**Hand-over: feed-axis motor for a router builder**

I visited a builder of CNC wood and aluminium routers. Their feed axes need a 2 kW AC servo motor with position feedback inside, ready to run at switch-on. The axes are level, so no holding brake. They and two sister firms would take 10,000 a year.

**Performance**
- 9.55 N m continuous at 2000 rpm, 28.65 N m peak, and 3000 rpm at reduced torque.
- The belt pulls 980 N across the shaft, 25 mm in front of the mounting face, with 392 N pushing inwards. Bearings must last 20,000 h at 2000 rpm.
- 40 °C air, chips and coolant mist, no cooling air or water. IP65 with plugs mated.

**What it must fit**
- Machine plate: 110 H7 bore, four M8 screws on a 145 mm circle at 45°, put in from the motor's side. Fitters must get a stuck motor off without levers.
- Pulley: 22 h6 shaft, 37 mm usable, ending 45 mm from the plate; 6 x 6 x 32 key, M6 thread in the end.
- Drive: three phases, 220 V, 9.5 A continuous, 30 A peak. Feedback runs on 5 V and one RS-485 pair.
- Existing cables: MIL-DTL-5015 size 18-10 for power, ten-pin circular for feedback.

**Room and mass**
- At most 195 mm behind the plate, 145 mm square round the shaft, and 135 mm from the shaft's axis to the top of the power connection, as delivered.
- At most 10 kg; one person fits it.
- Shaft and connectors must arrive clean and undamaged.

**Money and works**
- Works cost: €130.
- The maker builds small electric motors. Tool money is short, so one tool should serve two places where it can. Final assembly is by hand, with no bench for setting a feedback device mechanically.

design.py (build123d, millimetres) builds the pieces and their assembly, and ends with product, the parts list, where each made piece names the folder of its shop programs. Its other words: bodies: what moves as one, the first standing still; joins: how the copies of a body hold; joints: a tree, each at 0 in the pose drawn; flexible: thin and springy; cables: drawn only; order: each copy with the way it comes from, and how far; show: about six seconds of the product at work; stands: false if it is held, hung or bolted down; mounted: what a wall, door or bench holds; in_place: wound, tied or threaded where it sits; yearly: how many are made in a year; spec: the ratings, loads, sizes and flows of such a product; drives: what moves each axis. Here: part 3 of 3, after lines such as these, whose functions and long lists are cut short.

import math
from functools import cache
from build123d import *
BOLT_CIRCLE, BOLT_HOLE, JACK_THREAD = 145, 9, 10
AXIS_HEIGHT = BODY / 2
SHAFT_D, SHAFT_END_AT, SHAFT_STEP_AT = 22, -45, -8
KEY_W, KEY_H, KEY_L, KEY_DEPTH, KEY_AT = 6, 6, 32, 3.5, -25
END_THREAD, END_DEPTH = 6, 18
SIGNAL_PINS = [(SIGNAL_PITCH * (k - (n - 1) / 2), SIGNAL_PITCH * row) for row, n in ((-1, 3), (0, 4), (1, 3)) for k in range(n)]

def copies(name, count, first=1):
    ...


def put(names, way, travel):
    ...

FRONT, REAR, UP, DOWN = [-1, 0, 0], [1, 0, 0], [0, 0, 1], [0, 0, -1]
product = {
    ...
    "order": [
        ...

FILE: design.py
        put("Earth lug-1", UP, 25), put("Spring washer M4-1", UP, 25), put("Earth screw-1", UP, 30), put("Receptacle gasket-1", UP, 10),
        put(["Power receptacle-1", "Power insert-1", *copies("Power pin", 4)], UP, 15),
        put(copies("Washer M3", 4), UP, 20), put(copies("Spring washer M3", 4, 5), UP, 20), put(copies("Power receptacle screw", 4), UP, 35),
        put("Sensor magnet-1", REAR, 10), put("Encoder seat-1", REAR, 20),
        put(copies("Washer M3", 3, 5), REAR, 20), put(copies("Spring washer M3", 3, 9), REAR, 20), put(copies("Seat screw", 3), REAR, 25),
        {"group": "encoder", "steps": [{"put": ["Encoder board-1"]}, put("Board socket-1", REAR, 10)]},
        put("@encoder", REAR, 10), put(copies("Board screw", 3), REAR, 20),
        {"group": "cover", "steps": [
            {"put": ["Encoder cover-1"]}, put(["Encoder receptacle-1", "Encoder insert-1", *copies("Encoder pin", len(SIGNAL_PINS)), "Encoder cap-1"], UP, 15),
            put(copies("Encoder receptacle screw", 4), UP, 20)]},
        put("Board plug-1", REAR, 10), put("@cover", REAR, 35), put(copies("Spring washer M3", 4, 12), REAR, 35), put(copies("Cover screw", 4), REAR, 45),
        put("Power cap-1", UP, 20), put("Shaft sleeve-1", FRONT, 40),
    ],
    "show": [
        {"move": {"shaft": 90}, "seconds": 0.8}, {"move": {"shaft": 180}, "seconds": 0.8}, {"move": {"shaft": -180}, "seconds": 1.2},
        {"move": {"shaft": 1080}, "seconds": 2.4, "steady": True}, {"move": {"shaft": 720}, "seconds": 1},
    ],
    "stands": False, "mounted": ["Front shield-1"],
    "spec": {
        "grams": 9000,
        "volts": 220, "watts": 2000, "ip": 65,  # from a servo drive, not from the mains; watts at the shaft; tight with both plugs mated
        "mates": [["Front shield-1", f"PCD {BOLT_CIRCLE}"], ["Shaft-1", f"M{END_THREAD}"]],
        "loads": [{"on": "Shaft-1", "newtons": 980, "way": DOWN, "at": [KEY_AT, 0, AXIS_HEIGHT]}, {"on": "Shaft-1", "newtons": 392, "way": REAR, "at": [SHAFT_END_AT, 0, AXIS_HEIGHT]},
                  {"joint": "shaft", "newton_metres": 28.65}],
    },
}
